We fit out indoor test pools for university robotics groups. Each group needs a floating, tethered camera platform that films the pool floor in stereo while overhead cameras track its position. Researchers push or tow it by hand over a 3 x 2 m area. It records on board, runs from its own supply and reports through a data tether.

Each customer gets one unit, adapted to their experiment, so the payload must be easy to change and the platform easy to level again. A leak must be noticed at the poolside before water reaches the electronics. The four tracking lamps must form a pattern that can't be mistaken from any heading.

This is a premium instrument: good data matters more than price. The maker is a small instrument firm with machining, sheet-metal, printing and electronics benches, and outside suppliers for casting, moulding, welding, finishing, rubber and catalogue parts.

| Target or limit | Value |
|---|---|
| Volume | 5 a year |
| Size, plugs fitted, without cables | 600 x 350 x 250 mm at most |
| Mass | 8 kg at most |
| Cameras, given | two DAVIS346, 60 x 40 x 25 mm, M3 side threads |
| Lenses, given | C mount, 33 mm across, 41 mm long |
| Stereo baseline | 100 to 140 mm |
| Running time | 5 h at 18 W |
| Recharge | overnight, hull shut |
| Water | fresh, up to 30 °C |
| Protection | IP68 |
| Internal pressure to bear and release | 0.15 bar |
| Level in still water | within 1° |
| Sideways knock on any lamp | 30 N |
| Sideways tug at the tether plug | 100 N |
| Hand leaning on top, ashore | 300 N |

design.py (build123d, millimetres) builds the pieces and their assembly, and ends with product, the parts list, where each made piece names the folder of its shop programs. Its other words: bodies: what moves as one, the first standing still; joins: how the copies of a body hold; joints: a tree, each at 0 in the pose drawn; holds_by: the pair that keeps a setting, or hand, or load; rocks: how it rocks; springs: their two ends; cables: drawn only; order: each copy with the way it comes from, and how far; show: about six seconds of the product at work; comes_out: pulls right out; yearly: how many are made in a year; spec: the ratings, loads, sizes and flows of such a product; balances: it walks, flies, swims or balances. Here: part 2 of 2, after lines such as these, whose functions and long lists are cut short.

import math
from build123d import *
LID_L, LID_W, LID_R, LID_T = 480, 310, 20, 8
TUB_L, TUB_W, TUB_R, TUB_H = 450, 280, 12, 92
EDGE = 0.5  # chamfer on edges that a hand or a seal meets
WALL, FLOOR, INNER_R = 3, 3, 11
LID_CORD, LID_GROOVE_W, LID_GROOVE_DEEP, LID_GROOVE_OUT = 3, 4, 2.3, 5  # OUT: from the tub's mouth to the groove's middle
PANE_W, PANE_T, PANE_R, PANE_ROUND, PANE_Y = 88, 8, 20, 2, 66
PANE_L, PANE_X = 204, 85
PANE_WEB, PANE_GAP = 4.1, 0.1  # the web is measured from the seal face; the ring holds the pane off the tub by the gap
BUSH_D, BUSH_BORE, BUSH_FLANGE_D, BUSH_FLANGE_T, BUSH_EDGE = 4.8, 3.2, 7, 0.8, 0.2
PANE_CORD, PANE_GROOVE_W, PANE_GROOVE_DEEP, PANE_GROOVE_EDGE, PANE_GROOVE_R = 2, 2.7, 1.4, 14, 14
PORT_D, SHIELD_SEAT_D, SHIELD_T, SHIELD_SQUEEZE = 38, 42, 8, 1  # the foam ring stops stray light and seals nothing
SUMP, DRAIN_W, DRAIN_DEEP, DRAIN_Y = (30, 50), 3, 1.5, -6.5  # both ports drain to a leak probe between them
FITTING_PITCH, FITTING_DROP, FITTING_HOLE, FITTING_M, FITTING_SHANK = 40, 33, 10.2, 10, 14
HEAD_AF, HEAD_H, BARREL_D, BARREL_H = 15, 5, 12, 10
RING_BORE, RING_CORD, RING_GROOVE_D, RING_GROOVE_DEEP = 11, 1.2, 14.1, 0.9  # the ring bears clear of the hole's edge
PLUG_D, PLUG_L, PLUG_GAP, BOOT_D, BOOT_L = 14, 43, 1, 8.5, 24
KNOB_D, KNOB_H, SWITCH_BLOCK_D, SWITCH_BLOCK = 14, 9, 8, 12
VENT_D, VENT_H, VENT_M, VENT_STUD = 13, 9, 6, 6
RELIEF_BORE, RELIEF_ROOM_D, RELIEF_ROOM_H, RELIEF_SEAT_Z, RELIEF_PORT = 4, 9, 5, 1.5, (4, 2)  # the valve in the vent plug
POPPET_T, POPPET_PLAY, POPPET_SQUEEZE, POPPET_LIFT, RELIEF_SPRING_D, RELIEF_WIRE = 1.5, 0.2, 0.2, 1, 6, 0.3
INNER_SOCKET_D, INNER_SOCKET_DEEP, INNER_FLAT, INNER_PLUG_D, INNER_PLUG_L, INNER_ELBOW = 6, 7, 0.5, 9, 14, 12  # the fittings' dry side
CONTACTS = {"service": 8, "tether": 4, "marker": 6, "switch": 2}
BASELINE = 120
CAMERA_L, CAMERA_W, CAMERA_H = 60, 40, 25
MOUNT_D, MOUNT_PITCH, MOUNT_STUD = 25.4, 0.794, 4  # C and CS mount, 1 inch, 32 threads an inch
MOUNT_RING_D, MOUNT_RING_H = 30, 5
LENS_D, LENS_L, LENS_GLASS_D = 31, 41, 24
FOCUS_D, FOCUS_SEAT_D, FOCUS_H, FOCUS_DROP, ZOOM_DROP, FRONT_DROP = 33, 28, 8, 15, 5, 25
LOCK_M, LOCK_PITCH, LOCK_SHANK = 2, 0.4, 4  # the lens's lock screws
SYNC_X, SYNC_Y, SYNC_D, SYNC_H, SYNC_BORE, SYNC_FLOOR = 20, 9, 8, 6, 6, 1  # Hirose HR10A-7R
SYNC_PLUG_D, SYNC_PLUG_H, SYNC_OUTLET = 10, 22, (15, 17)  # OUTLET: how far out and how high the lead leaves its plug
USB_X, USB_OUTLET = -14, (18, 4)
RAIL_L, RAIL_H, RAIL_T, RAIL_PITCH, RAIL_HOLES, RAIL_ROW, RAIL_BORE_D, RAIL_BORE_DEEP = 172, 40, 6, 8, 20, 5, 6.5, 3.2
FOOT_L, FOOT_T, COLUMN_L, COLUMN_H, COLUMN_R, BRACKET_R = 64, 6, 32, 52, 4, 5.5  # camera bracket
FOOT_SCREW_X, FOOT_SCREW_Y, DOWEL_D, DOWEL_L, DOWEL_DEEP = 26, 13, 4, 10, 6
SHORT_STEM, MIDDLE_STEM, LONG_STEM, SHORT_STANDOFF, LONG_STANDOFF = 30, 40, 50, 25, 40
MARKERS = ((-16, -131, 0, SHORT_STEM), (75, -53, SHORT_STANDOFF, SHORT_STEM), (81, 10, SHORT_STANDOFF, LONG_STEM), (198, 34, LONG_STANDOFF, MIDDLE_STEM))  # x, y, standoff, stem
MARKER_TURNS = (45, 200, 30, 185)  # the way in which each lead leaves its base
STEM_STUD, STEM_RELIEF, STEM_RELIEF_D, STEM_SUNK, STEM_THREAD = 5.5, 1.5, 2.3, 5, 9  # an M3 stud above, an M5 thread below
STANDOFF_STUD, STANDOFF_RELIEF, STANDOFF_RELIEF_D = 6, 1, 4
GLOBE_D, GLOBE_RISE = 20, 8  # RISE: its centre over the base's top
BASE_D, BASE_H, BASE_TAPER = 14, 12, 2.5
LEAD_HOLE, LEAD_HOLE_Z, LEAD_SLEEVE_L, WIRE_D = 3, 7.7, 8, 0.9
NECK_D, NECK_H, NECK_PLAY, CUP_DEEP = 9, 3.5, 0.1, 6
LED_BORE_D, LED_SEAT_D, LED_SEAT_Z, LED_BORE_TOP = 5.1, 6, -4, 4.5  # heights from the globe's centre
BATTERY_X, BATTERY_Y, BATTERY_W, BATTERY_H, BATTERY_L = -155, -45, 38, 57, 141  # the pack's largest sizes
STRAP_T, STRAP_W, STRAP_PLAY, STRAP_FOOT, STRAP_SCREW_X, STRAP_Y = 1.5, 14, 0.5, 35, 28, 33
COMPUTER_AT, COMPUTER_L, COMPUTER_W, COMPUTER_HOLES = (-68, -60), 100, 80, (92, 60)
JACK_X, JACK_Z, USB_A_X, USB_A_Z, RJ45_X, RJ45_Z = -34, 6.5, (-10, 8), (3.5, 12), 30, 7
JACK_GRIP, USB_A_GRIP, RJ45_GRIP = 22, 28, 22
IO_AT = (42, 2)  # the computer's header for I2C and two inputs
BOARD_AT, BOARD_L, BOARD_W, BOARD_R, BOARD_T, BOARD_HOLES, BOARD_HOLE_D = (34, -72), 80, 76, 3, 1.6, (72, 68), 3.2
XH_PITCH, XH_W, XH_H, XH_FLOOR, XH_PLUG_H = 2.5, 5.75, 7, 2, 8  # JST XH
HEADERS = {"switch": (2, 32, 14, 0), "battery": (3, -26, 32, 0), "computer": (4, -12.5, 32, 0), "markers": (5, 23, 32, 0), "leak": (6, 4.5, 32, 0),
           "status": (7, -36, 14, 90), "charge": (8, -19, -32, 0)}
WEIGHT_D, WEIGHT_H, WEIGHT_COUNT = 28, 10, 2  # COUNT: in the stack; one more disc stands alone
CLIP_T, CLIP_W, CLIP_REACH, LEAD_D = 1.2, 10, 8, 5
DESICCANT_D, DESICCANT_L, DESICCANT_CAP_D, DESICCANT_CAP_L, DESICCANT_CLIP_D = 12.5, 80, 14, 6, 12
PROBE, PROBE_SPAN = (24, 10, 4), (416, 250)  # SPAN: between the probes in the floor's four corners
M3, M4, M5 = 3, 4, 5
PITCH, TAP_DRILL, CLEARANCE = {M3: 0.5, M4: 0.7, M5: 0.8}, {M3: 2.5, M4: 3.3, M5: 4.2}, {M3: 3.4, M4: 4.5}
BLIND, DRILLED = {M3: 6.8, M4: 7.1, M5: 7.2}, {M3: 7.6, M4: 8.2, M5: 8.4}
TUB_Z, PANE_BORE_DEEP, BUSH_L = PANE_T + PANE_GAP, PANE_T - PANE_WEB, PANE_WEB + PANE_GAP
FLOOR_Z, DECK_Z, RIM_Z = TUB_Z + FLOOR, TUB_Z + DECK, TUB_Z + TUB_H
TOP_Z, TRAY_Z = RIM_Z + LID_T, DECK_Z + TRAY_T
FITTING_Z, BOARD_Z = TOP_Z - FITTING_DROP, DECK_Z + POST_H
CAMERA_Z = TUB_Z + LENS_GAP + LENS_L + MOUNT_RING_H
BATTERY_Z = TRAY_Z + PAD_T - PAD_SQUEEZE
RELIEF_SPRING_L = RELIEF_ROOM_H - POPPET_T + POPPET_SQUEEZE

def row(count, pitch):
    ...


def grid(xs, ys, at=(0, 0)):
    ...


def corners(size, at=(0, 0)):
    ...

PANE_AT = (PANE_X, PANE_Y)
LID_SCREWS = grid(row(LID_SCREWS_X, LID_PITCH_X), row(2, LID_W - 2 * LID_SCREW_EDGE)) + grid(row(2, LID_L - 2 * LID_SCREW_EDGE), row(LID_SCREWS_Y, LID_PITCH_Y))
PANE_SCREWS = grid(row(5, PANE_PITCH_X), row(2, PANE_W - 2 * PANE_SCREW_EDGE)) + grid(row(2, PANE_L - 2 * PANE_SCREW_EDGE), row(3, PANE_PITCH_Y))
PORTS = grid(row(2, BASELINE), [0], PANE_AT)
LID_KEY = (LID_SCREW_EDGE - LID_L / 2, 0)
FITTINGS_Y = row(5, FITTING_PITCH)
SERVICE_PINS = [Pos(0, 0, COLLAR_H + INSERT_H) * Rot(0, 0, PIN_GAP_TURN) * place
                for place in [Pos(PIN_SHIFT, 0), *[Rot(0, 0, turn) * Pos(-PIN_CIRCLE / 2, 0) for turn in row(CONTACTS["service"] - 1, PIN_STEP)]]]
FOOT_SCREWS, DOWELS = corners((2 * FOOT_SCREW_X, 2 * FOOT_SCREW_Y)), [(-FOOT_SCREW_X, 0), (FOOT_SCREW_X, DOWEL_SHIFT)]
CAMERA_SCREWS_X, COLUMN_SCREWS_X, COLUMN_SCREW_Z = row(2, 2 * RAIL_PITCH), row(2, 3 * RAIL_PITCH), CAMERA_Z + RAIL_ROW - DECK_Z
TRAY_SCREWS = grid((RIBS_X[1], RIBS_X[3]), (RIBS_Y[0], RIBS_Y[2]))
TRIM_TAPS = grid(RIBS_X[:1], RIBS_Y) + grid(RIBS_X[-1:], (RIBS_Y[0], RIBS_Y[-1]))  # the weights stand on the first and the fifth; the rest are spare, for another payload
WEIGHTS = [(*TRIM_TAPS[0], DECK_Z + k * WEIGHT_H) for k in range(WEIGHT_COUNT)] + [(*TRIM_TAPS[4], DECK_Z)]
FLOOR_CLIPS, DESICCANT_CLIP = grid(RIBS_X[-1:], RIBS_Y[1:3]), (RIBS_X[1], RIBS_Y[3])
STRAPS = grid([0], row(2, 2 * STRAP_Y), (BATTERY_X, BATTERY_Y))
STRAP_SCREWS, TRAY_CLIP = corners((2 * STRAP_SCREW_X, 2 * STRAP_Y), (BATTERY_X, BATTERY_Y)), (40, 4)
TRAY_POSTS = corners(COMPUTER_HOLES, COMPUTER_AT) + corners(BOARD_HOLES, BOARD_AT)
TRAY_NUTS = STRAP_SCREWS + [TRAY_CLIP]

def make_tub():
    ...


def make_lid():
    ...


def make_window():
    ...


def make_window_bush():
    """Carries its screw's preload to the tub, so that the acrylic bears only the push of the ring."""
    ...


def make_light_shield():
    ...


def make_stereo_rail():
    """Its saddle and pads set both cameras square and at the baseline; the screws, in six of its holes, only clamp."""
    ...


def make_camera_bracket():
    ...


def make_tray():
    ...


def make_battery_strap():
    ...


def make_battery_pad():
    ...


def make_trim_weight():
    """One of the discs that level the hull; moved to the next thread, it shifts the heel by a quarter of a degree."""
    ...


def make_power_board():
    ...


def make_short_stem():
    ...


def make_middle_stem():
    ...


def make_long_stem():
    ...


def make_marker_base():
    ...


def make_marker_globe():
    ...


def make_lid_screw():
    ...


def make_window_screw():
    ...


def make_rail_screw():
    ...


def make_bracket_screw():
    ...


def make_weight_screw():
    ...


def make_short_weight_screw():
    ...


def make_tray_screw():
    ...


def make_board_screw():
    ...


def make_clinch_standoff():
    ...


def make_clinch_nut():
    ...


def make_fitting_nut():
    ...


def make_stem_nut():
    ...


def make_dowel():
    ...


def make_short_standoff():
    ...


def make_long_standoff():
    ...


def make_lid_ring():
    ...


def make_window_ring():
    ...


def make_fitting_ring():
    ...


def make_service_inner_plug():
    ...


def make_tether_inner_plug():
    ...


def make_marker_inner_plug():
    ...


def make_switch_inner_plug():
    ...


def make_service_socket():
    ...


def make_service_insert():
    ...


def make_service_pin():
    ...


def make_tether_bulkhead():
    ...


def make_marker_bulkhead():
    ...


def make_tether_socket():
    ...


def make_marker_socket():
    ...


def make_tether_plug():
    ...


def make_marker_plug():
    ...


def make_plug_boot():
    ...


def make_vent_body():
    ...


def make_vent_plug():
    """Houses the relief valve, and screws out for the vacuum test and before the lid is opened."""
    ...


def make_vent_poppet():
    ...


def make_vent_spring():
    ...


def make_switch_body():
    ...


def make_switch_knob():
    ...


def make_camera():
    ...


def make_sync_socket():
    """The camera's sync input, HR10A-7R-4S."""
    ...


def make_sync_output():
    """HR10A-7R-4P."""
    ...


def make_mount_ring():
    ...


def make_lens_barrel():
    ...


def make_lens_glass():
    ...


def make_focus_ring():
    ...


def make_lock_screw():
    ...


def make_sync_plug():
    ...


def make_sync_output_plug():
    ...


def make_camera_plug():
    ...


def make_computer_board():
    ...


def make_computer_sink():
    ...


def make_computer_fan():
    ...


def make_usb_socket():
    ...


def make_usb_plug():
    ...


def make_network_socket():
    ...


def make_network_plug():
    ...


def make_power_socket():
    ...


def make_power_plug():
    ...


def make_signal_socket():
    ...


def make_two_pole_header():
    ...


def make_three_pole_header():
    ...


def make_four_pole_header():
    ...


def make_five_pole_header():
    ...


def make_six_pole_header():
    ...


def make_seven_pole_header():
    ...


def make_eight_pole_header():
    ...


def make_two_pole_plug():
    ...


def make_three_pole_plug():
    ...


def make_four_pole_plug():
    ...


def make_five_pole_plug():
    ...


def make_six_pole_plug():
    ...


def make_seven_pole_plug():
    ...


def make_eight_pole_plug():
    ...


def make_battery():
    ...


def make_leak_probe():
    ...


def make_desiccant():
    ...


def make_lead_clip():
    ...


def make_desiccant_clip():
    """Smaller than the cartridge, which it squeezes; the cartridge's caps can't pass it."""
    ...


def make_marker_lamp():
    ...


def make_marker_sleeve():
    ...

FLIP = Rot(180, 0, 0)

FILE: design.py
SERVICE, TETHER, VENT, MARKER, SWITCH = FITTINGS = [Pos(TUB_L / 2, y, FITTING_Z) * Rot(0, 90, 0) for y in FITTINGS_Y]
ON_HEAD, ON_BARREL, ON_PLUG = Pos(0, 0, HEAD_H), Pos(0, 0, HEAD_H + PLUG_GAP), Pos(0, 0, HEAD_H + PLUG_GAP + PLUG_L)
INSIDE, BEHIND_SWITCH = Pos(0, 0, -FITTING_SHANK), Pos(0, 0, -FITTING_SHANK - SWITCH_BLOCK)
POPPET = VENT * ON_HEAD * Pos(0, 0, RELIEF_SEAT_Z - POPPET_SQUEEZE)
CAMERAS = [Pos(x, y, CAMERA_Z) for x, y in PORTS]
LENSES = [camera * Pos(0, 0, -MOUNT_RING_H) for camera in CAMERAS]
RAILS = [Pos(PANE_X, PANE_Y, CAMERA_Z + RAIL_H / 2) * Rot(0, 0, turn) * Pos(0, -CAMERA_W / 2) * Rot(90, 0, 0) for turn in (0, 180)]
RAIL_SCREWS = grid([camera + x for camera in row(2, BASELINE) for x in CAMERA_SCREWS_X] + COLUMN_SCREWS_X, [RAIL_ROW - RAIL_H / 2])
SYNC_OUTPUTS, SYNC_INPUTS = ([camera * Pos(SYNC_X, y, CAMERA_H) for camera in CAMERAS] for y in (-SYNC_Y, SYNC_Y))
SYNC_PLUGS = [SYNC_OUTPUTS[0], SYNC_INPUTS[1] * Rot(0, 0, 180)]  # from the master's output to the slave's input
CAMERA_PLUGS = [camera * Pos(USB_X, 0, CAMERA_H) for camera in CAMERAS]
BASES = [Pos(x, y, TOP_Z + post + rod) * Rot(0, 0, turn) for (x, y, post, rod), turn in zip(MARKERS, MARKER_TURNS)]
LAMPS = [base * Pos(0, 0, BASE_H + GLOBE_RISE + LED_SEAT_Z - 1) for base in BASES]
SLEEVES = [base * Pos(NECK_D / 2, 0, LEAD_HOLE_Z) * Rot(0, 90, 0) for base in BASES]
STEMS = [Pos(x, y, TOP_Z + post) for x, y, post, _ in MARKERS]
COMPUTER = Pos(*COMPUTER_AT, BOARD_Z)
COMPUTER_EDGE = COMPUTER * Pos(0, COMPUTER_W / 2 + 1, BOARD_T)
USB_PLUGS = [COMPUTER_EDGE * Pos(x, 0, USB_A_Z[1]) for x in USB_A_X]
NETWORK_PLUG, POWER_PLUG = COMPUTER_EDGE * Pos(RJ45_X, 0, RJ45_Z), COMPUTER_EDGE * Pos(JACK_X, 0, JACK_Z)
XH = {name: Pos(BOARD_AT[0] + x, BOARD_AT[1] + y, BOARD_Z + BOARD_T) * Rot(0, 0, turn) for name, (_, x, y, turn) in HEADERS.items()}
XH["signals"] = COMPUTER * Pos(*IO_AT, BOARD_T) * Rot(0, 0, HEADERS["status"][3])
PROBES = [*[Pos(x, y, FLOOR_Z) for x, y in corners(PROBE_SPAN)], Pos(PANE_X + (SUMP[0] - PROBE[1]) / 2, PANE_Y, PANE_T) * Rot(0, 0, 90)]
LEAD_CLIPS = [Pos(*TRAY_CLIP, TRAY_Z) * Rot(0, 0, -90), *[Pos(x, y, DECK_Z) * Rot(0, 0, 180) for x, y in FLOOR_CLIPS]]
DRYER_CLIP = Pos(*DESICCANT_CLIP, DECK_Z) * Rot(0, 0, 90)
ON_CLIP = Pos(0, 0, 2 * CLIP_T + 0.02)


def in_clip(d):
    return Pos(-d / 2 - CLIP_REACH, 0, d / 2 + CLIP_T)


if __name__ == "__main__":
    lid_screw, window_screw, window_bush, rail_screw = make_lid_screw(), make_window_screw(), make_window_bush(), make_rail_screw()
    bracket_screw, tray_screw, board_screw = make_bracket_screw(), make_tray_screw(), make_board_screw()
    dowel, clinch_nut, clinch_standoff, fitting_nut, fitting_ring = make_dowel(), make_clinch_nut(), make_clinch_standoff(), make_fitting_nut(), make_fitting_ring()
    service_pin, leak_probe, plug_boot, stem_nut = make_service_pin(), make_leak_probe(), make_plug_boot(), make_stem_nut()
    camera, sync_socket, mount_ring, lens_barrel, lens_glass = make_camera(), make_sync_socket(), make_mount_ring(), make_lens_barrel(), make_lens_glass()
    focus_ring, lock_screw, sync_output, camera_plug = make_focus_ring(), make_lock_screw(), make_sync_output(), make_camera_plug()
    stereo_rail, light_shield, battery_strap, trim_weight = make_stereo_rail(), make_light_shield(), make_battery_strap(), make_trim_weight()
    usb_socket, usb_plug, lead_clip, marker_sleeve, seven_pole_plug = make_usb_socket(), make_usb_plug(), make_lead_clip(), make_marker_sleeve(), make_seven_pole_plug()
    short_stem, short_standoff, marker_base, marker_globe, marker_lamp = make_short_stem(), make_short_standoff(), make_marker_base(), make_marker_globe(), make_marker_lamp()
    assembly = Compound(children=[
        Pos(0, 0, TUB_Z) * make_tub(),  # Tub-1
        Pos(0, 0, RIM_Z) * make_lid(),  # Lid-1
        Pos(0, 0, RIM_Z - LID_GROOVE_DEEP / 2) * make_lid_ring(),  # Lid ring-1
        *[Pos(x, y, TOP_Z) * lid_screw for x, y in LID_SCREWS],  # Lid screw
        Pos(*PANE_AT) * make_window(),  # Window-1
        Pos(*PANE_AT, PANE_T + (PANE_GAP + PANE_GROOVE_DEEP) / 2) * make_window_ring(),  # Window ring-1
        *[Pos(PANE_X + x, PANE_Y + y, PANE_BORE_DEEP) * window_bush for x, y in PANE_SCREWS],  # Window bush
        *[Pos(PANE_X + x, PANE_Y + y, PANE_BORE_DEEP - BUSH_FLANGE_T) * FLIP * window_screw for x, y in PANE_SCREWS],  # Window screw
        *[Pos(x, y, DECK_Z - SHIELD_T) * light_shield for x, y in PORTS],  # Light shield
        *[place * Pos(0, 0, RING_GROOVE_DEEP / 2) * fitting_ring for place in FITTINGS],  # Fitting ring
        *[place * Pos(0, 0, -WALL) * FLIP * fitting_nut for place in FITTINGS],  # Fitting nut
        SERVICE * make_service_socket(),  # Service socket-1
        SERVICE * ON_HEAD * make_service_insert(),  # Service insert-1
        *[SERVICE * ON_HEAD * place * service_pin for place in SERVICE_PINS],  # Service pin
        TETHER * make_tether_bulkhead(),  # Tether bulkhead-1
        TETHER * ON_HEAD * make_tether_socket(),  # Tether socket-1
        TETHER * ON_BARREL * make_tether_plug(),  # Tether plug-1
        TETHER * ON_PLUG * plug_boot,  # Tether boot-1
        VENT * make_vent_body(),  # Vent body-1
        VENT * ON_HEAD * make_vent_plug(),  # Vent plug-1
        POPPET * make_vent_poppet(),  # Vent poppet-1
        POPPET * Pos(0, 0, POPPET_T) * make_vent_spring(),  # Vent spring-1
        MARKER * make_marker_bulkhead(),  # Marker bulkhead-1
        MARKER * ON_HEAD * make_marker_socket(),  # Marker socket-1
        MARKER * ON_BARREL * make_marker_plug(),  # Marker plug-1
        MARKER * ON_PLUG * plug_boot,  # Marker boot-1
        SWITCH * make_switch_body(),  # Switch body-1
        SWITCH * ON_HEAD * make_switch_knob(),  # Switch knob-1
        SERVICE * INSIDE * make_service_inner_plug(),  # Service inner plug-1
        TETHER * INSIDE * make_tether_inner_plug(),  # Tether inner plug-1
        MARKER * INSIDE * make_marker_inner_plug(),  # Marker inner plug-1
        SWITCH * BEHIND_SWITCH * make_switch_inner_plug(),  # Switch inner plug-1
        *[Pos(PANE_X + x, PANE_Y + y, DECK_Z - DOWEL_DEEP) * dowel for x, y in DOWELS],  # Dowel
        Pos(*LID_KEY, RIM_Z - DOWEL_DEEP) * dowel,  # Lid dowel-1
        Pos(*PANE_AT, DECK_Z) * make_camera_bracket(),  # Camera bracket-1
        *[Pos(PANE_X + x, PANE_Y + y, DECK_Z + FOOT_T) * bracket_screw for x, y in FOOT_SCREWS],  # Bracket screw
        *[place * stereo_rail for place in RAILS],  # Stereo rail
        *[place * Pos(x, y, RAIL_T - RAIL_BORE_DEEP) * rail_screw for place in RAILS for x, y in RAIL_SCREWS],  # Rail screw
        *[place * camera for place in CAMERAS],  # Camera
        *[place * sync_socket for place in SYNC_INPUTS],  # Sync socket
        *[place * sync_output for place in SYNC_OUTPUTS],  # Sync output
        *[place * mount_ring for place in CAMERAS],  # Mount ring
        *[place * lens_barrel for place in LENSES],  # Lens barrel
        *[place * Pos(0, 0, -LENS_L) * lens_glass for place in LENSES],  # Lens glass
        *[place * Pos(0, 0, -FOCUS_DROP) * focus_ring for place in LENSES],  # Focus ring
        *[place * Pos(0, -FOCUS_SEAT_D / 2, -drop) * Rot(90, 0, 0) * lock_screw for drop in (FOCUS_DROP, ZOOM_DROP, FRONT_DROP) for place in LENSES],  # Lock screw
        SYNC_PLUGS[0] * make_sync_output_plug(),  # Sync output plug-1
        SYNC_PLUGS[1] * make_sync_plug(),  # Sync plug-1
        *[place * camera_plug for place in CAMERA_PLUGS],  # Camera plug
        Pos(0, 0, DECK_Z) * make_tray(),  # Tray-1
        *[Pos(x, y, DECK_Z) * clinch_standoff for x, y in TRAY_POSTS],  # Clinch standoff
        *[Pos(x, y, DECK_Z) * FLIP * clinch_nut for x, y in TRAY_NUTS],  # Clinch nut
        *[Pos(x, y, TRAY_Z) * tray_screw for x, y in TRAY_SCREWS],  # Tray screw
        Pos(BATTERY_X, BATTERY_Y, TRAY_Z) * make_battery_pad(),  # Battery pad-1
        Pos(BATTERY_X, BATTERY_Y, BATTERY_Z) * make_battery(),  # Battery-1
        *[Pos(x, y, TRAY_Z) * battery_strap for x, y in STRAPS],  # Battery strap
        *[Pos(x, y, TRAY_Z + STRAP_T) * tray_screw for x, y in STRAP_SCREWS],  # Strap screw
        COMPUTER * make_computer_board(),  # Computer board-1
        COMPUTER * Pos(0, -10, BOARD_T + 5) * make_computer_sink(),  # Computer sink-1
        COMPUTER * Pos(0, -10, BOARD_T + 17) * make_computer_fan(),  # Computer fan-1
        *[COMPUTER_EDGE * Pos(x, 0) * usb_socket for x in USB_A_X],  # USB socket
        COMPUTER_EDGE * Pos(RJ45_X, 0) * make_network_socket(),  # Network socket-1
        COMPUTER_EDGE * Pos(JACK_X, 0) * make_power_socket(),  # Power socket-1
        XH["signals"] * make_signal_socket(),  # Signal socket-1
        *[place * usb_plug for place in USB_PLUGS],  # USB plug
        NETWORK_PLUG * make_network_plug(),  # Network plug-1
        POWER_PLUG * make_power_plug(),  # Power plug-1
        Pos(*BOARD_AT, BOARD_Z) * make_power_board(),  # Power board-1
        *[Pos(x, y, BOARD_Z + BOARD_T) * board_screw for x, y in TRAY_POSTS],  # Board screw
        XH["switch"] * make_two_pole_header(),  # Two pole header-1
        XH["battery"] * make_three_pole_header(),  # Three pole header-1
        XH["computer"] * make_four_pole_header(),  # Four pole header-1
        XH["markers"] * make_five_pole_header(),  # Five pole header-1
        XH["leak"] * make_six_pole_header(),  # Six pole header-1
        XH["status"] * make_seven_pole_header(),  # Seven pole header-1
        XH["charge"] * make_eight_pole_header(),  # Eight pole header-1
        XH["switch"] * make_two_pole_plug(),  # Two pole plug-1
        XH["battery"] * make_three_pole_plug(),  # Three pole plug-1
        XH["computer"] * make_four_pole_plug(),  # Four pole plug-1
        XH["markers"] * make_five_pole_plug(),  # Five pole plug-1
        XH["leak"] * make_six_pole_plug(),  # Six pole plug-1
        *[XH[name] * seven_pole_plug for name in ("status", "signals")],  # Seven pole plug
        XH["charge"] * make_eight_pole_plug(),  # Eight pole plug-1
        *[place * lead_clip for place in LEAD_CLIPS],  # Lead clip
        DRYER_CLIP * make_desiccant_clip(),  # Desiccant clip-1
        *[place * ON_CLIP * tray_screw for place in [*LEAD_CLIPS, DRYER_CLIP]],  # Clip screw
        DRYER_CLIP * in_clip(DESICCANT_CLIP_D) * make_desiccant(),  # Desiccant-1
        *[place * leak_probe for place in PROBES],  # Leak probe
        *[Pos(*at) * trim_weight for at in WEIGHTS],  # Trim weight
        Pos(*TRIM_TAPS[0], DECK_Z + WEIGHT_COUNT * WEIGHT_H) * make_weight_screw(),  # Weight screw-1
        Pos(*TRIM_TAPS[4], DECK_Z + WEIGHT_H) * make_short_weight_screw(),  # Short weight screw-1
        *[Pos(x, y, TOP_Z) * short_standoff for x, y, *_ in MARKERS[1:3]],  # Short standoff
        Pos(*MARKERS[3][:2], TOP_Z) * make_long_standoff(),  # Long standoff-1
        *[place * short_stem for place in STEMS[:2]],  # Short stem
        STEMS[2] * make_long_stem(),  # Long stem-1
        STEMS[3] * make_middle_stem(),  # Middle stem-1
        *[place * stem_nut for place in STEMS],  # Stem nut
        *[place * marker_base for place in BASES],  # Marker base
        *[place * Pos(0, 0, BASE_H + GLOBE_RISE) * marker_globe for place in BASES],  # Marker globe
        *[place * marker_lamp for place in LAMPS],  # Marker lamp
        *[place * marker_sleeve for place in SLEEVES],  # Marker sleeve
    ])


# ---- The product
def copies(name, last, first=1):
    return [f"{name}-{k}" for k in range(first, last + 1)]


def made(name, material, finish, **more):
    return {name: {"folder": name.lower().replace(" ", "_"), "material": material, "finish": finish, **more}}


def bought(name, what, finish, material=None, grams=None, *threads, **more):
    known = {"material": material, "grams": grams, "threads": list(threads)}
    return {name: {"bought": what, "finish": finish, **{key: value for key, value in known.items() if value}, **more}}


def thread(male, d, pitch, start, end):
    start, end = ([0, 0, at] if isinstance(at, (int, float)) else list(at) for at in (start, end))
    return {"male": male, "d": d, "pitch": pitch, "from": start, "to": end}


def put(names, way=(0, 0, 1), travel=100):
    return {"put": [names] if isinstance(names, str) else list(names), "from": list(way), "travel": travel}


def group(name, first, *steps):
    return {"group": name, "steps": [{"put": [first] if isinstance(first, str) else first}, *steps]}


def spot(place, x=0, y=0, z=0):
    return tuple((place * Pos(x, y, z)).position)


def cable(d, finish, *points):
    """Through points, each alone or as (point, direction); one without a direction lines up with its neighbours."""
    spots = [Vector(p[0] if len(p) == 2 else p) for p in points]
    ways = [Vector(p[1]) if len(p) == 2 else (spots[k + 1] - spots[k]).normalized() + (spots[k] - spots[k - 1]).normalized() for k, p in enumerate(points)]
    return {"d": d, "finish": finish, "through": [["hull", [round(v, 2) for v in at], [round(v, 3) for v in way.normalized()]] for at, way in zip(spots, ways)]}


def lead_way(k):
    return tuple(Plane(SLEEVES[k]).z_dir)


def marker_lead(k, *points):
    """A marker's two wires, side by side from its lamp's legs to the splice on the lid."""
    middle = cable(WIRE_D, "", *[(spot(SLEEVES[k], z=z), lead_way(k)) for z in (0, LEAD_SLEEVE_L)], *points, (LID_SPLICE, PY))["through"]
    return [cable(WIRE_D, colour, (spot(LAMPS[k], 0, 1.25 * side, -4), NZ), *[(Vector(at) + Vector(-way[1], way[0]).normalized() * side * WIRE_D * 0.55, way) for _, at, way in middle])
            for side, colour in ((-1, "#d8d4ec plastic"), (1, "#9a94c8 plastic"))]


def on_board(name, way, pole=0):
    return spot(XH[name], pole * XH_PITCH, -0.5, XH_FLOOR + XH_PLUG_H), way


def probe_lead(*points):
    """A probe's two wires, side by side; they are taped down where they lie in the gutter."""
    middle = cable(1.2, "", *points)["through"]
    across = [Vector(way[1], -way[0]) if abs(way[2]) < 1 else Vector(middle[k + 1][2][1], 0) for k, (_, _, way) in enumerate(middle)]
    return [cable(1.2, f"{colour} plastic", *[(Vector(at) + side.normalized() * pole * XH_PITCH, way) for (_, at, way), side in zip(middle, across)])
            for pole, colour in ((-0.5, "red"), (0.5, "black"))]


def at_probe(k, x, y, way):
    """On a face of that probe, x and y in halves of its length and width."""
    return spot(PROBES[k], x * PROBE[0] / 2, y * PROBE[1] / 2, PROBE[2] / 2), way


def through_clip(k, way):
    return [(tuple(Vector(spot(LEAD_CLIPS[k] * in_clip(LEAD_D))) + Vector(way) * side * CLIP_W), way) for side in (-1, 1)]


PX, NX, PY, NY, PZ, NZ = (1, 0, 0), (-1, 0, 0), (0, 1, 0), (0, -1, 0), (0, 0, 1), (0, 0, -1)
BLACK, STEEL, ALLOY = "black anodised", "stainless steel", "aluminium 6061-T6"
SHANK = thread(True, FITTING_M, 1.5, 0, -FITTING_SHANK)
SOCKET_THREAD, PLUG_THREAD = thread(True, BARREL_D, 1, 0, BARREL_H), thread(False, BARREL_D, 1, 0, BARREL_H - PLUG_GAP)
SERVICE_UNIT = "polarised wet-mate bulkhead connector M10, 8 pins in a keyed pattern, 5 A, with inner socket"
TETHER_UNIT = "sealed keyed bulkhead socket M10, 4 contacts, 100 Mbit/s Ethernet, with inner socket"
MARKER_UNIT = "sealed keyed bulkhead socket M10, 6 contacts, 2 A, with inner socket"
TETHER_LEAD, MARKER_LEAD = "sealed keyed cable plug M12, 4 contacts, moulded on the tether", "sealed keyed cable plug M12, 6 contacts, moulded on its cable"
RELIEF_BAR = 0.15
VENT_UNIT = f"pressure relief valve M10, opens at {RELIEF_BAR} bar, with screw-out plug for a vacuum test"
SWITCH_UNIT = "sealed rotary switch M10, 24 V 5 A, with detent and inner socket"
CAMERA_UNIT, LENS_UNIT = "event camera DAVIS346 with inertial sensor, USB 3, 5 V 1 W", "varifocal lens 4-12 mm, C mount, with lock screws"
COMPUTER_UNIT = "single-board computer 100 x 80, 9-20 V 15 W, with 1 TB drive, cooler and 3.3 V I2C and GPIO header"
SERVICE_PARTS = ["Service socket-1", "Service insert-1", *copies("Service pin", 8)]
COMPUTER_PARTS = ["Computer board-1", "Computer sink-1", "Computer fan-1", *copies("USB socket", 2), "Network socket-1", "Power socket-1", "Signal socket-1"]
FITTING_PARTS = [SERVICE_PARTS, ["Tether bulkhead-1", "Tether socket-1"], ["Vent body-1", "Vent plug-1", "Vent poppet-1", "Vent spring-1"],
                 ["Marker bulkhead-1", "Marker socket-1"], ["Switch body-1", "Switch knob-1"]]
INNER_PLUGS = {"Service inner plug-1": "Service socket-1", "Tether inner plug-1": "Tether bulkhead-1", "Marker inner plug-1": "Marker bulkhead-1", "Switch inner plug-1": "Switch body-1"}
XH_SIZES = {2: "Two pole", 3: "Three pole", 4: "Four pole", 5: "Five pole", 6: "Six pole", 7: "Seven pole", 8: "Eight pole"}
XH_HEADERS = [f"{size} header-1" for size in XH_SIZES.values()]
XH_PLUGS = {**{name.replace("header", "plug"): name for name in XH_HEADERS}, "Seven pole plug-2": "Signal socket-1"}
# Where the outer cables meet
FORK, LID_SPLICE, TAIL_SLEEVE = (325, 52, 73), (90, 132, TOP_Z + 3), ((249, -104, 64), (254, -138, 62))
BATTERY_TOP = BATTERY_Z + BATTERY_H
SYNC_ENDS = [spot(place, SYNC_OUTLET[0], 0, SYNC_OUTLET[1]) for place in SYNC_PLUGS]

product = {
    "name": "Floating stereo event-camera platform",
    "yearly": 5,
    "balances": True,  # it floats, upright by its shape, and is pushed or towed by hand
    "pieces": {
        **made("Tub", ALLOY, BLACK),
        **made("Lid", ALLOY, BLACK, threads=[thread(False, M5, PITCH[M5], (x, y, LID_T), (x, y, LID_T - BLIND[M5])) for x, y, *_ in MARKERS]),
        **made("Window", "acrylic", "clear"),
        **made("Window bush", "stainless steel 316", STEEL),
        **made("Light shield", "foam", "black foam"),
        **made("Stereo rail", ALLOY, BLACK),
        **made("Camera bracket", ALLOY, BLACK),
        **made("Tray", "aluminium 5052-H32", "aluminium"),
        **made("Battery strap", "aluminium 5052-H32", "aluminium"),
        **made("Battery pad", "foam", "black foam"),
        **made("Trim weight", "stainless steel 316", STEEL),
        **made("Power board", "FR4", "green plastic"),

        **{name: piece for size, length in (("Short", SHORT_STEM), ("Middle", MIDDLE_STEM), ("Long", LONG_STEM))
           for name, piece in made(f"{size} stem", "stainless steel 316", STEEL, threads=[
               thread(True, M5, PITCH[M5], STEM_THREAD - STEM_SUNK, -STEM_SUNK), thread(True, M3, PITCH[M3], length + STEM_RELIEF, length + STEM_STUD)]).items()},
        **made("Marker base", ALLOY, "dark blue anodised", threads=[thread(False, M3, PITCH[M3], 0, BASE_H - CUP_DEEP)]),
        **made("Marker globe", "acrylic", "#e6e6ff plastic"),
        **bought("Lid screw", "ISO10642 M4x14", STEEL),
        **bought("Window screw", "ISO4762 M3x10", STEEL),
        **bought("Rail screw", "ISO4762 M3x8", STEEL),
        **bought("Bracket screw", "ISO4762 M4x12", STEEL),
        **bought("Weight screw", "ISO4762 M4x25", STEEL),
        **bought("Short weight screw", "ISO4762 M4x16", STEEL),
        **bought("Tray screw", "ISO7380 M4x8", STEEL),
        **bought("Strap screw", "ISO7380 M4x8", STEEL),
        **bought("Clip screw", "ISO7380 M4x8", STEEL),
        **bought("Board screw", "ISO7380 M3x6", STEEL),
        **bought("Fitting nut", "ISO4035 M10", STEEL),
        **bought("Stem nut", "ISO4035 M5", STEEL),
        **bought("Dowel", "ISO2338 4x10", STEEL),
        **bought("Lid dowel", "ISO2338 4x10", STEEL),
        **bought("Clinch standoff", "STANDOFF M3x8", STEEL),
        **bought("Clinch nut", "CLINCH M4", STEEL),
        **bought("Fitting ring", "ORING 11x1.2", "black rubber", "rubber NBR"),
        **bought("Lid ring", "O-ring 455 x 3, NBR 70 Shore A", "black rubber", "rubber NBR", 12),
        **bought("Window ring", "O-ring 140 x 2, NBR 70 Shore A", "black rubber", "rubber NBR", 2),
        **{name: piece for size, length, grams in (("Short", SHORT_STANDOFF, 10.7), ("Long", LONG_STANDOFF, 17.3))
           for name, piece in bought(f"{size} standoff", f"male-female hexagon standoff M5 x {length} + 6, 8 across flats, blackened stainless", "#4a4648 paint", "stainless steel 304", grams,
                                     thread(True, M5, PITCH[M5], -STANDOFF_RELIEF, -STANDOFF_STUD), thread(False, M5, PITCH[M5], length, length - BLIND[M5])).items()},
        **bought("Service socket", SERVICE_UNIT, STEEL, "stainless steel 316", 17, SHANK),
        **bought("Service insert", SERVICE_UNIT, "black rubber", "rubber CR", 1),
        **bought("Service pin", SERVICE_UNIT, "gold", "brass", 0.1),
        **bought("Tether bulkhead", TETHER_UNIT, BLACK, ALLOY, 6, SHANK),
        **bought("Tether socket", TETHER_UNIT, "#c8281e paint", ALLOY, 3, SOCKET_THREAD),
        **bought("Tether plug", TETHER_LEAD, "#c8382e paint", ALLOY, 15, PLUG_THREAD),
        **bought("Tether boot", TETHER_LEAD, "black rubber", "TPU", 2),
        **bought("Marker bulkhead", MARKER_UNIT, BLACK, ALLOY, 6, SHANK),
        **bought("Marker socket", MARKER_UNIT, "#c8281e paint", ALLOY, 3, SOCKET_THREAD),
        **bought("Marker plug", MARKER_LEAD, BLACK, ALLOY, 15, PLUG_THREAD),
        **bought("Marker boot", MARKER_LEAD, "black rubber", "TPU", 2),
        **bought("Vent body", VENT_UNIT, BLACK, ALLOY, 5, SHANK, thread(False, VENT_M, 1, HEAD_H, HEAD_H - VENT_STUD - 2)),
        **bought("Vent plug", VENT_UNIT, BLACK, ALLOY, 2.4, thread(True, VENT_M, 1, 0, -VENT_STUD)),
        **bought("Vent poppet", VENT_UNIT, "black rubber", "rubber NBR", 0.1),
        **bought("Vent spring", VENT_UNIT, STEEL, "stainless spring steel 301", 0.05),
        **bought("Switch body", SWITCH_UNIT, BLACK, ALLOY, 8, SHANK),
        **bought("Switch knob", SWITCH_UNIT, BLACK, ALLOY, 4),
        **{name: piece for use, count in CONTACTS.items()
           for name, piece in bought(f"{use.title()} inner plug", f"keyed snap-in plug 6 mm, {count} contacts, moulded on its lead", "black plastic", "PVC", 2).items()},
        **bought("Camera", CAMERA_UNIT, "#9c1c2c paint", ALLOY, 96, thread(False, MOUNT_D, MOUNT_PITCH, 0, MOUNT_STUD + 1),
                 *[thread(False, M3, PITCH[M3], (x, s * CAMERA_W / 2, RAIL_ROW), (x, s * (CAMERA_W / 2 - BLIND[M3]), RAIL_ROW)) for x in CAMERA_SCREWS_X for s in (-1, 1)]),
        **bought("Sync socket", CAMERA_UNIT, "nickel", "brass", 1),
        **bought("Sync output", CAMERA_UNIT, "nickel", "brass", 1),
        **bought("Mount ring", "CS to C mount ring, 5 mm", "aluminium", ALLOY, 4, thread(True, MOUNT_D, MOUNT_PITCH, 0, MOUNT_STUD),
                 thread(False, MOUNT_D, MOUNT_PITCH, -MOUNT_RING_H, MOUNT_STUD + 0.3 - MOUNT_RING_H)),
        **bought("Lens barrel", LENS_UNIT, BLACK, ALLOY, 55, thread(True, MOUNT_D, MOUNT_PITCH, 0, MOUNT_STUD),
                 *[thread(False, LOCK_M, LOCK_PITCH, (0, -LENS_D / 2, -drop), (0, -FOCUS_SEAT_D / 2, -drop)) for drop in (ZOOM_DROP, FRONT_DROP)]),
        **bought("Lens glass", LENS_UNIT, "clear", "glass", 4),
        **bought("Focus ring", LENS_UNIT, BLACK, ALLOY, 5, thread(False, LOCK_M, LOCK_PITCH, (0, -FOCUS_D / 2, 0), (0, -FOCUS_SEAT_D / 2, 0))),
        **bought("Lock screw", LENS_UNIT, "nickel", "brass", 0.5, thread(True, LOCK_M, LOCK_PITCH, LOCK_SHANK, 0)),
        **bought("Sync plug", "angled push-pull plug for HR10A-7R, 4 pins, moulded on the sync lead", "nickel", "brass", 8),
        **bought("Sync output plug", "angled push-pull plug for HR10A-7R, 4 sockets, moulded on the sync lead", "nickel", "brass", 8),
        **bought("Camera plug", "angled USB 3 micro-B plug, moulded on its lead", "black plastic", "PVC", 6),
        **bought("Computer board", COMPUTER_UNIT, "#1d4a2c plastic", "FR4", 78),
        **bought("Computer sink", COMPUTER_UNIT, BLACK, ALLOY, 40),
        **bought("Computer fan", COMPUTER_UNIT, "dark grey plastic", "PBT-GF30", 12),
        **bought("USB socket", COMPUTER_UNIT, "nickel", "brass", 5),
        **bought("Network socket", COMPUTER_UNIT, "nickel", "brass", 6),
        **bought("Power socket", COMPUTER_UNIT, "black plastic", "PBT-GF30", 2),
        **bought("Signal socket", COMPUTER_UNIT, "white plastic", "PA6", 1),
        **bought("USB plug", "USB 3 type A plug, moulded on its lead", "black plastic", "PVC", 7),
        **bought("Network plug", "RJ45 plug with boot", "blue plastic", "PC", 4),
        **bought("Power plug", "barrel plug 5.5 x 2.5, 5 A, moulded on its lead", "black plastic", "PVC", 5),
        **{name: piece for poles, size in XH_SIZES.items() for part, colour in (("header", "white"), ("plug", "#e8e0c8"))
           for name, piece in bought(f"{size} {part}", f"JST XH {part}, {poles} poles, 3 A", f"{colour} plastic", "PA6", 0.15 * poles).items()},
        **bought("Battery", "lithium-ion pack 4S3P 18650, 14.4 V 10.2 Ah, with protection board and thermistor", "#2a5fb0 plastic", "PVC", 590),
        **bought("Leak probe", "leak probe with sponge tip, 2 leads", "#e0c040 plastic", "FR4", 1),
        **bought("Desiccant", "silica gel cartridge 12.5 x 80, with end caps", "#e08a30 plastic", "PP", 8),
        **bought("Lead clip", "nylon P-clip 5 mm, 10 wide, M4, black", "black plastic", "PA6", 0.6, flexible=True),
        **bought("Desiccant clip", "nylon P-clip 12 mm, 10 wide, M4, black", "black plastic", "PA6", 1, flexible=True),
        **bought("Marker lamp", "LED 5", "blue plastic"),
        **bought("Marker sleeve", "rubber cable sleeve 2.2 x 3 x 8", "black rubber", "rubber CR"),
    },
    "bodies": {"hull": ["Tub-1"], "switch knob": ["Switch knob-1"], "vent plug": ["Vent plug-1", "Vent spring-1"], "poppet": ["Vent poppet-1"],
               "focus ring 1": ["Focus ring-1", "Lock screw-1"], "focus ring 2": ["Focus ring-2", "Lock screw-2"]},
    "joins": [
        *[[name, "Tub-1", "press"] for name in [*copies("Dowel", 2), "Lid dowel-1", *copies("Light shield", 2)]],
        *[[name, "Tray-1", "press"] for name in copies("Clinch standoff", len(TRAY_POSTS)) + copies("Clinch nut", len(TRAY_NUTS))],
        ["Battery pad-1", "Tray-1", "glue"], *[[name, "Tub-1", "glue"] for name in copies("Leak probe", len(PROBES))], ["Desiccant-1", "Desiccant clip-1", "clamp"],
        ["Computer sink-1", "Computer board-1", "glue"],
        *[[name, "Power board-1", "solder"] for name in XH_HEADERS],
        # Every plug pulls out by hand: USB and power plugs are held by springs, the XH, inner, sync and network plugs by their latches
        *[[plug, header, "press"] for plug, header in XH_PLUGS.items()],
        *[[f"{plug}-{k}", f"{socket}-{k}", "press"] for plug, socket in (("USB plug", "USB socket"), ("Camera plug", "Camera")) for k in (1, 2)],
        *[[plug, fitting, "press"] for plug, fitting in INNER_PLUGS.items()],
        ["Sync output plug-1", "Sync output-1", "press"], ["Sync plug-1", "Sync socket-2", "press"],
        ["Network plug-1", "Network socket-1", "press"], ["Power plug-1", "Power socket-1", "press"],
        # One fill of clear epoxy bonds lamp, globe and sleeve, and pots the lamp's legs in the base
        *[[f"Marker {part}-{k}", f"Marker {seat}-{k}", "glue"] for part, seat in (("lamp", "globe"), ("globe", "base"), ("sleeve", "base")) for k in range(1, 5)],
    ],
    "joints": [
        {"name": "main switch", "type": "hinge", "on": "hull", "moves": "switch knob", "at": spot(SWITCH), "axis": PX, "range": [0, 90], "holds_by": ["Switch knob-1", "Switch body-1"]},
        {"name": "vent", "type": "screw", "on": "hull", "moves": "vent plug", "at": spot(VENT), "axis": PX, "pitch": 1, "range": [0, 360 * VENT_STUD], "comes_out": True},
        {"name": "relief", "type": "slide", "on": "vent plug", "moves": "poppet", "at": spot(POPPET), "axis": PX, "range": [0, POPPET_LIFT], "holds_by": "load"},
        *[{"name": f"focus {k}", "type": "hinge", "on": "hull", "moves": f"focus ring {k}", "at": spot(LENSES[k - 1]), "axis": PZ, "range": [-45, 45],
           "holds_by": [f"Lock screw-{k}", f"Lens barrel-{k}"]} for k in (1, 2)],
    ],
    "springs": [{"copy": "Vent spring-1", "from": ["poppet", spot(POPPET, z=POPPET_T)], "to": ["vent plug", spot(POPPET, z=POPPET_T + RELIEF_SPRING_L)]}],
    "rocks": {"axis": PX, "centre": [0, 0, 155], "range": [-8, 8]},
    # Rails, and the cable that reaches each load:
    #   battery, 14.4 V, 3 A fuse: red and black leads and the thermistor's to the power board, then through the main switch's twin lead
    #   switched 14.4 V, 1.3 A: twin lead to the computer
    #   standby 5 V, under 0.1 mA, from pack or adapter whatever the main switch says: the leak latch and its probes, in parallel; a pair of wires
    #     to the one on the pane, and a pair through the two corner probes at each end. A wet probe stops the charger, flashes the lamps and warns
    #     the computer at once, and cuts the computer 10 to 26 s later. The latch holds until the lid is off and the pack is unplugged
    #   3.3 V, 1 mA, for the board's gauge: the seven-core status lead gives the computer the pack's voltage and current by I2C, a low-pack line
    #     and the leak line, which the computer passes up the tether; it warns at 13.2 V, and at 12.4 V, well above the pack's own trip, closes its files and halts
    #   USB 5 V from the computer, 0.2 A each: one USB 3 lead to each camera; the sync lead runs from the first camera's output to the second's input
    #   5 V from the board's converter, on main switch or adapter, 4 x 20 mA: five cores to the marker socket, the black cable, and a twin wire to each lamp.
    #     Four lamps: switched on. Switched off, on the adapter: one lamp full, two charging, three paused by the thermistor. Flashing: water in the hull
    #   24 V, 1.6 A from a 2 A mains adapter, four pins of the polarised service socket to each pole, 3 A fuse: it feeds the board's charger, which gives
    #     the pack 2 A up to 16.8 V and watches its thermistor; diodes and a bleed resistor keep the bare pins dead
    #   Ethernet: from the computer to the tether socket, then 10 m of blue tether to the poolside
    # The fittings' inner leads are finished and tested on the bench, with a plug at each end. A lead of several cores is drawn as one
    "cables": [
        *[cable(1.6, f"{colour} plastic", ((BATTERY_X + pole * XH_PITCH, BATTERY_Y - pole * XH_PITCH, BATTERY_TOP), PZ), ((BATTERY_X + 20, BATTERY_Y - pole * XH_PITCH, BATTERY_TOP + 10), PX),
                ((-12, -42 - pole * XH_PITCH, 60 + pole * XH_PITCH), (1, 0, -0.3)), on_board("battery", NZ, pole)) for pole, colour in ((-1, "red"), (0, "white"), (1, "black"))],
        cable(3.5, "black rubber", on_board("computer", PZ), ((14, -24, 57), (-0.6, 1, 0)), ((-12, -12, 59), NX), ((-82, -14, 68), NX), ((-102, 6, 73), PY), ((-102, 24, 54), NZ), (spot(POWER_PLUG, y=JACK_GRIP), NY)),
        cable(3.5, "grey plastic", on_board("status", PZ), ((0, -62, 52), PZ), ((-13, -66, 65), NX), ((-26, -62, 52), NZ), on_board("signals", NZ)),
        *probe_lead(on_board("leak", PZ, -2), ((33, -52, 48), NY), ((33, -110, 44), (-0.1, -1, -0.3)), ((20, -128, 26), (-1, -0.3, -0.8)), ((-20, -127, 13), NX), at_probe(0, 1, 0, NX)),
        *probe_lead(at_probe(0, -0.4, 1, PY), at_probe(1, -0.4, -1, PY)),
        *probe_lead(on_board("leak", PZ), ((39, -52, 48), NY), ((41, -110, 44), (0.1, -1, -0.3)), ((54, -128, 26), (1, -0.3, -0.8)), ((94, -127, 13), PX), at_probe(2, -1, 0, PX)),
        *probe_lead(at_probe(2, 0.4, 1, PY), at_probe(3, 0.4, -1, PY)),
        *probe_lead(on_board("leak", PZ, 2), ((45, -29, 48), (0.2, 1, 0)), ((80, 24, 38), (0.5, 1, -0.2)), ((88, 42, 24), (0, 0.25, -1)), ((89, 44, 16), (0.2, 0.4, -1)), at_probe(4, -1, 0, (0.5, 1, 0))),
        cable(4, "dark grey plastic", on_board("markers", PZ), ((76, -35, 58), (1, 0.4, 0.2)), ((150, 4, 72), (1, 0.8, 0)), ((175, 31, 75), (1, 1, 0)), (spot(MARKER * INSIDE, z=-INNER_PLUG_L), PX)),
        cable(LEAD_D, "grey plastic", on_board("switch", PZ), ((94, -62, 64), (1, -0.2, 0)), ((170, -84, 30), (1, 0, -0.3)), *through_clip(1, PY), *through_clip(2, PY), ((197, 58, 28), (-0.1, 1, 0.5)),
              (spot(SWITCH * BEHIND_SWITCH, INNER_ELBOW, 0, -INNER_PLUG_L / 2), PZ)),
        cable(4, "dark grey plastic", on_board("charge", PZ), ((36, -102, 60), (1, 0.1, 0.2)), ((150, -84, 74), (1, 0.1, 0)), (spot(SERVICE * INSIDE, z=-INNER_PLUG_L), PX)),
        cable(LEAD_D, "blue plastic", (spot(NETWORK_PLUG, y=RJ45_GRIP), PY), ((-12, 29, 37), PX), *through_clip(0, PX), ((120, -8, 44), (1, -0.5, 0.5)), (spot(TETHER * INSIDE, z=-INNER_PLUG_L), PX)),
        cable(4, "black rubber", (spot(CAMERA_PLUGS[0], -USB_OUTLET[0], 0, USB_OUTLET[1]), NX), ((-45, 58, 70), (-1, -0.7, -0.9)), (spot(USB_PLUGS[1], y=USB_A_GRIP), NY)),
        cable(4, "black rubber", (spot(CAMERA_PLUGS[1], -USB_OUTLET[0], 0, USB_OUTLET[1]), NX), ((84, 71, 85), (-1, 0.25, 0)), ((45, 76, 92), (-1, 0, 0.1)), ((-10, 75, 93), NX), ((-62, 54, 74), (-1, -1, -1)),
              (spot(USB_PLUGS[0], y=USB_A_GRIP), NY)),
        cable(3, "black rubber", (SYNC_ENDS[0], PX), ((78, 58, 94), (1, 0.1, -0.2)), ((112, 68, 94), (1, 0.35, 0.1)), (SYNC_ENDS[1], PX)),
        cable(6.5, "#1f5fc8 plastic", (spot(TETHER * ON_PLUG, z=BOOT_L), PX), (320, -47, 72), (346, -69, 66), (410, -169, 65), (477, -286, 65), ((534, -374, 65), (1, -1.5, 0))),
        # The markers' cable: black round the far corner, then blue up onto the lid
        cable(6, "black rubber", (spot(MARKER * ON_PLUG, z=BOOT_L), PX), (FORK, (1, 0.7, -0.1))),
        cable(9, "black rubber", ((316, 47, 73), (1, 0.45, 0)), (FORK, (1, 0.7, -0.1))),  # moulded splice
        cable(3.5, "black rubber", (FORK, (1, 0.9, -0.1)), (347, 80, 68), ((378, 95, 66), (1, 0.3, 0)), ((389, 109, 66), PY), ((374, 122, 66), NX), (340, 124, 66), (284, 132, 67), ((257, 146, 72), (-1, 0.9, 0.6))),
        cable(5, "#c8d09a plastic", ((257, 146, 72), (-1, 0.9, 0.6)), ((240, 161, 88), (-1, 0.6, 0.9))),
        cable(4, "#2a62a8 plastic", ((240, 161, 88), (-1, 0.6, 0.9)), (214, 170, 104), (186, 187, 108), (153, 193, 108), (124, 181, 103), ((101, 160, 110), (-0.5, -1, 0.3))),
        cable(5, "black rubber", ((101, 160, 110), (-0.5, -1, 0.3)), (LID_SPLICE, (-0.2, -1, 0))),
        cable(LEAD_HOLE, "black rubber", (spot(SLEEVES[0], z=LEAD_SLEEVE_L), lead_way(0)), (3, -113, 146), ((10, -108, 148), (1, 0.7, 0.35))),  # shrink sleeve
        *marker_lead(0, (3, -113, 146), (17, -103, 151), (39, -84, 151), (53, -72, 157), (64, -58, 158), (72, -44, 146), (86, -36, 140), (98, -14, 137), (89, 14, 138), (84, 62, 136), (86, 104, 121)),
        *marker_lead(1, (58, -55, 164), (63, -46, 152), (83, -34, 141), (96, -13, 138), (87, 15, 141), (82, 63, 138), (86, 105, 123)),
        *marker_lead(2, (95, 19, 184), (89, 23, 160), (85, 40, 143), (85, 64, 138), (88, 106, 123)),
        *marker_lead(3, (176, 31, 187), (143, 28, 171), (113, 25, 149), (92, 29, 144), (87, 63, 137), (89, 105, 122)),
        # A spare branch hangs at the near corner; its end is sealed, and nothing is wired to it inside
        cable(3.5, "black rubber", (FORK, (-1, 0.1, -0.4)), (298, 50, 65), (271, 35, 64), (252, 0, 64), (246, -48, 64), (TAIL_SLEEVE[0], (0.1, -1, 0))),
        cable(8, "#a8b0b4 plastic", *[(end, (0.15, -1, -0.05)) for end in TAIL_SLEEVE]),
        cable(3.5, "black rubber", (TAIL_SLEEVE[1], (0.15, -1, -0.05)), ((259, -157, 60), (0.3, -1, -0.2)), ((262, -169, 48), NZ), ((258, -157, 36), (-0.4, 1, 0)), (240, -126, 44), ((228, -112, 50), (-0.7, 1, 0.4))),
    ],
    "order": [
        {"put": ["Tub-1"]},
        put([*copies("Dowel", 2), "Lid dowel-1"]),
        put("Window ring-1", NZ, 10), put("Window-1", NZ, 10),
        # The window screws go in crosswise to 0.6 N m, on PTFE insulating paste, which keeps the water out of their threads and is safe on acrylic.
        put(copies("Window bush", len(PANE_SCREWS)), NZ, 10), put(copies("Window screw", len(PANE_SCREWS)), NZ, 20),
        *[step for k, parts in enumerate(FITTING_PARTS, 1) for step in (
            group(f"fitting {k}", parts, put(f"Fitting ring-{k}", NX, 30)), put(f"@fitting {k}", PX, 50), put(f"Fitting nut-{k}", NX, 30))],
        put(copies("Leak probe", len(PROBES))), put(copies("Light shield", 2)), *[put(name) for name in copies("Trim weight", len(WEIGHTS))], put(["Weight screw-1", "Short weight screw-1"]),
        group("dryer", "Desiccant-1", put("Desiccant clip-1", PY, 30)), put("@dryer"), put("Clip screw-4"),
        *[group(f"camera {k}", [f"Camera-{k}", f"Sync socket-{k}", f"Sync output-{k}"], put(f"Mount ring-{k}", NZ, 10),
                put([f"Lens barrel-{k}", f"Lens glass-{k}", f"Focus ring-{k}", *[f"Lock screw-{k + n}" for n in (0, 2, 4)]], NZ, 10)) for k in (1, 2)],
        group("stereo camera", "Camera bracket-1",
              put("Stereo rail-1", NY, 10), put(copies("Rail screw", 6, 5), NY, 15),
              put("@camera 1", PY, 50), put("@camera 2", PY, 50), put(copies("Rail screw", 4), NY, 15),
              put("Stereo rail-2", PY, 10), put(copies("Rail screw", 12, 7), PY, 15)),
        # The sync plugs are pushed on by hand, after the bracket screws, as one elbow stands over a screw.
        put("@stereo camera"), put(copies("Bracket screw", 4)), put(["Sync output plug-1", "Sync plug-1", *copies("Camera plug", 2)], PZ, 25),
        group("board", "Power board-1", put(XH_HEADERS, PZ, 15)),
        group("tray", "Tray-1",
              put(copies("Clinch standoff", len(TRAY_POSTS)), NZ, 15), put(copies("Clinch nut", len(TRAY_NUTS)), NZ, 10),
              put("Battery pad-1"), put("Battery-1"), put(copies("Battery strap", 2)), put(copies("Strap screw", 4)),
              put(COMPUTER_PARTS), put("@board"), put(copies("Board screw", len(TRAY_POSTS)))),
        put("@tray"), put(copies("Tray screw", 4)),
        put([*copies("USB plug", 2), "Network plug-1", "Power plug-1"], PY, 16), put(XH_PLUGS), put(INNER_PLUGS, NX, INNER_SOCKET_DEEP + 1),
        put(copies("Lead clip", 3)), put(copies("Clip screw", 3)),  # each clip is opened over its lead
        *[group(f"marker {k}", f"Marker globe-{k}", put(f"Marker lamp-{k}", NZ, 20), put(f"Marker base-{k}", NZ, 10), put(f"Marker sleeve-{k}", lead_way(k - 1), 10)) for k in range(1, 5)],
        *[group(f"stem {k}", name, put(f"Stem nut-{k}", NZ, 10)) for k, name in enumerate([*copies("Short stem", 2), "Long stem-1", "Middle stem-1"], 1)],
        # Standoffs and marker bases go on with thread locker, the lid screws with anti-seize paste.
        group("lid", "Lid-1", put([*copies("Short standoff", 2), "Long standoff-1"], PZ, 10),
              *[put(f"@{part} {k}", PZ, 10) for part in ("stem", "marker") for k in range(1, 5)]),
        put("Lid ring-1", PZ, 10), put("@lid", PZ, 20), put(copies("Lid screw", len(LID_SCREWS)), PZ, 20),
        put(["Tether plug-1", "Tether boot-1"], PX, 30), put(["Marker plug-1", "Marker boot-1"], PX, 30),
    ],
    "show": [
        {"move": {"main switch": 90}, "seconds": 0.6},  # off
        {"move": {"main switch": 0}, "seconds": 0.6},  # on
        {"light": True, "seconds": 0.6},
        *[{"move": {"rock": heel}, "seconds": 1.1} for heel in (5, -5, 3, 0)],
    ],
    "spec": {"grams": 7000, "volts": 14.4, "watts": 18, "ip": 68, "run_hours": 5,
             "flows": [{"of": "air", "bar": RELIEF_BAR, "in": spot(VENT * INSIDE, z=1), "out": spot(POPPET, VENT_D / 2 - EDGE, 0, RELIEF_PORT[1] / 2),
                        "open": {"relief": POPPET_LIFT}, "shut": {"relief": 0}, "bore": 0.5}],
             # A knock on a marker, a tug on the tether, a hand that leans on the lid, and the pressure at which the relief valve opens
             "loads": [*[{"on": f"Marker globe-{k}", "newtons": 30, "way": PY} for k in range(1, 5)],
                       {"on": "Tether plug-1", "newtons": 100, "way": NY}, {"on": "Lid-1", "newtons": 300, "way": NZ, "at": [-60, 0, TOP_Z]}, {"in": "Tub-1", "bar": RELIEF_BAR}]},
}
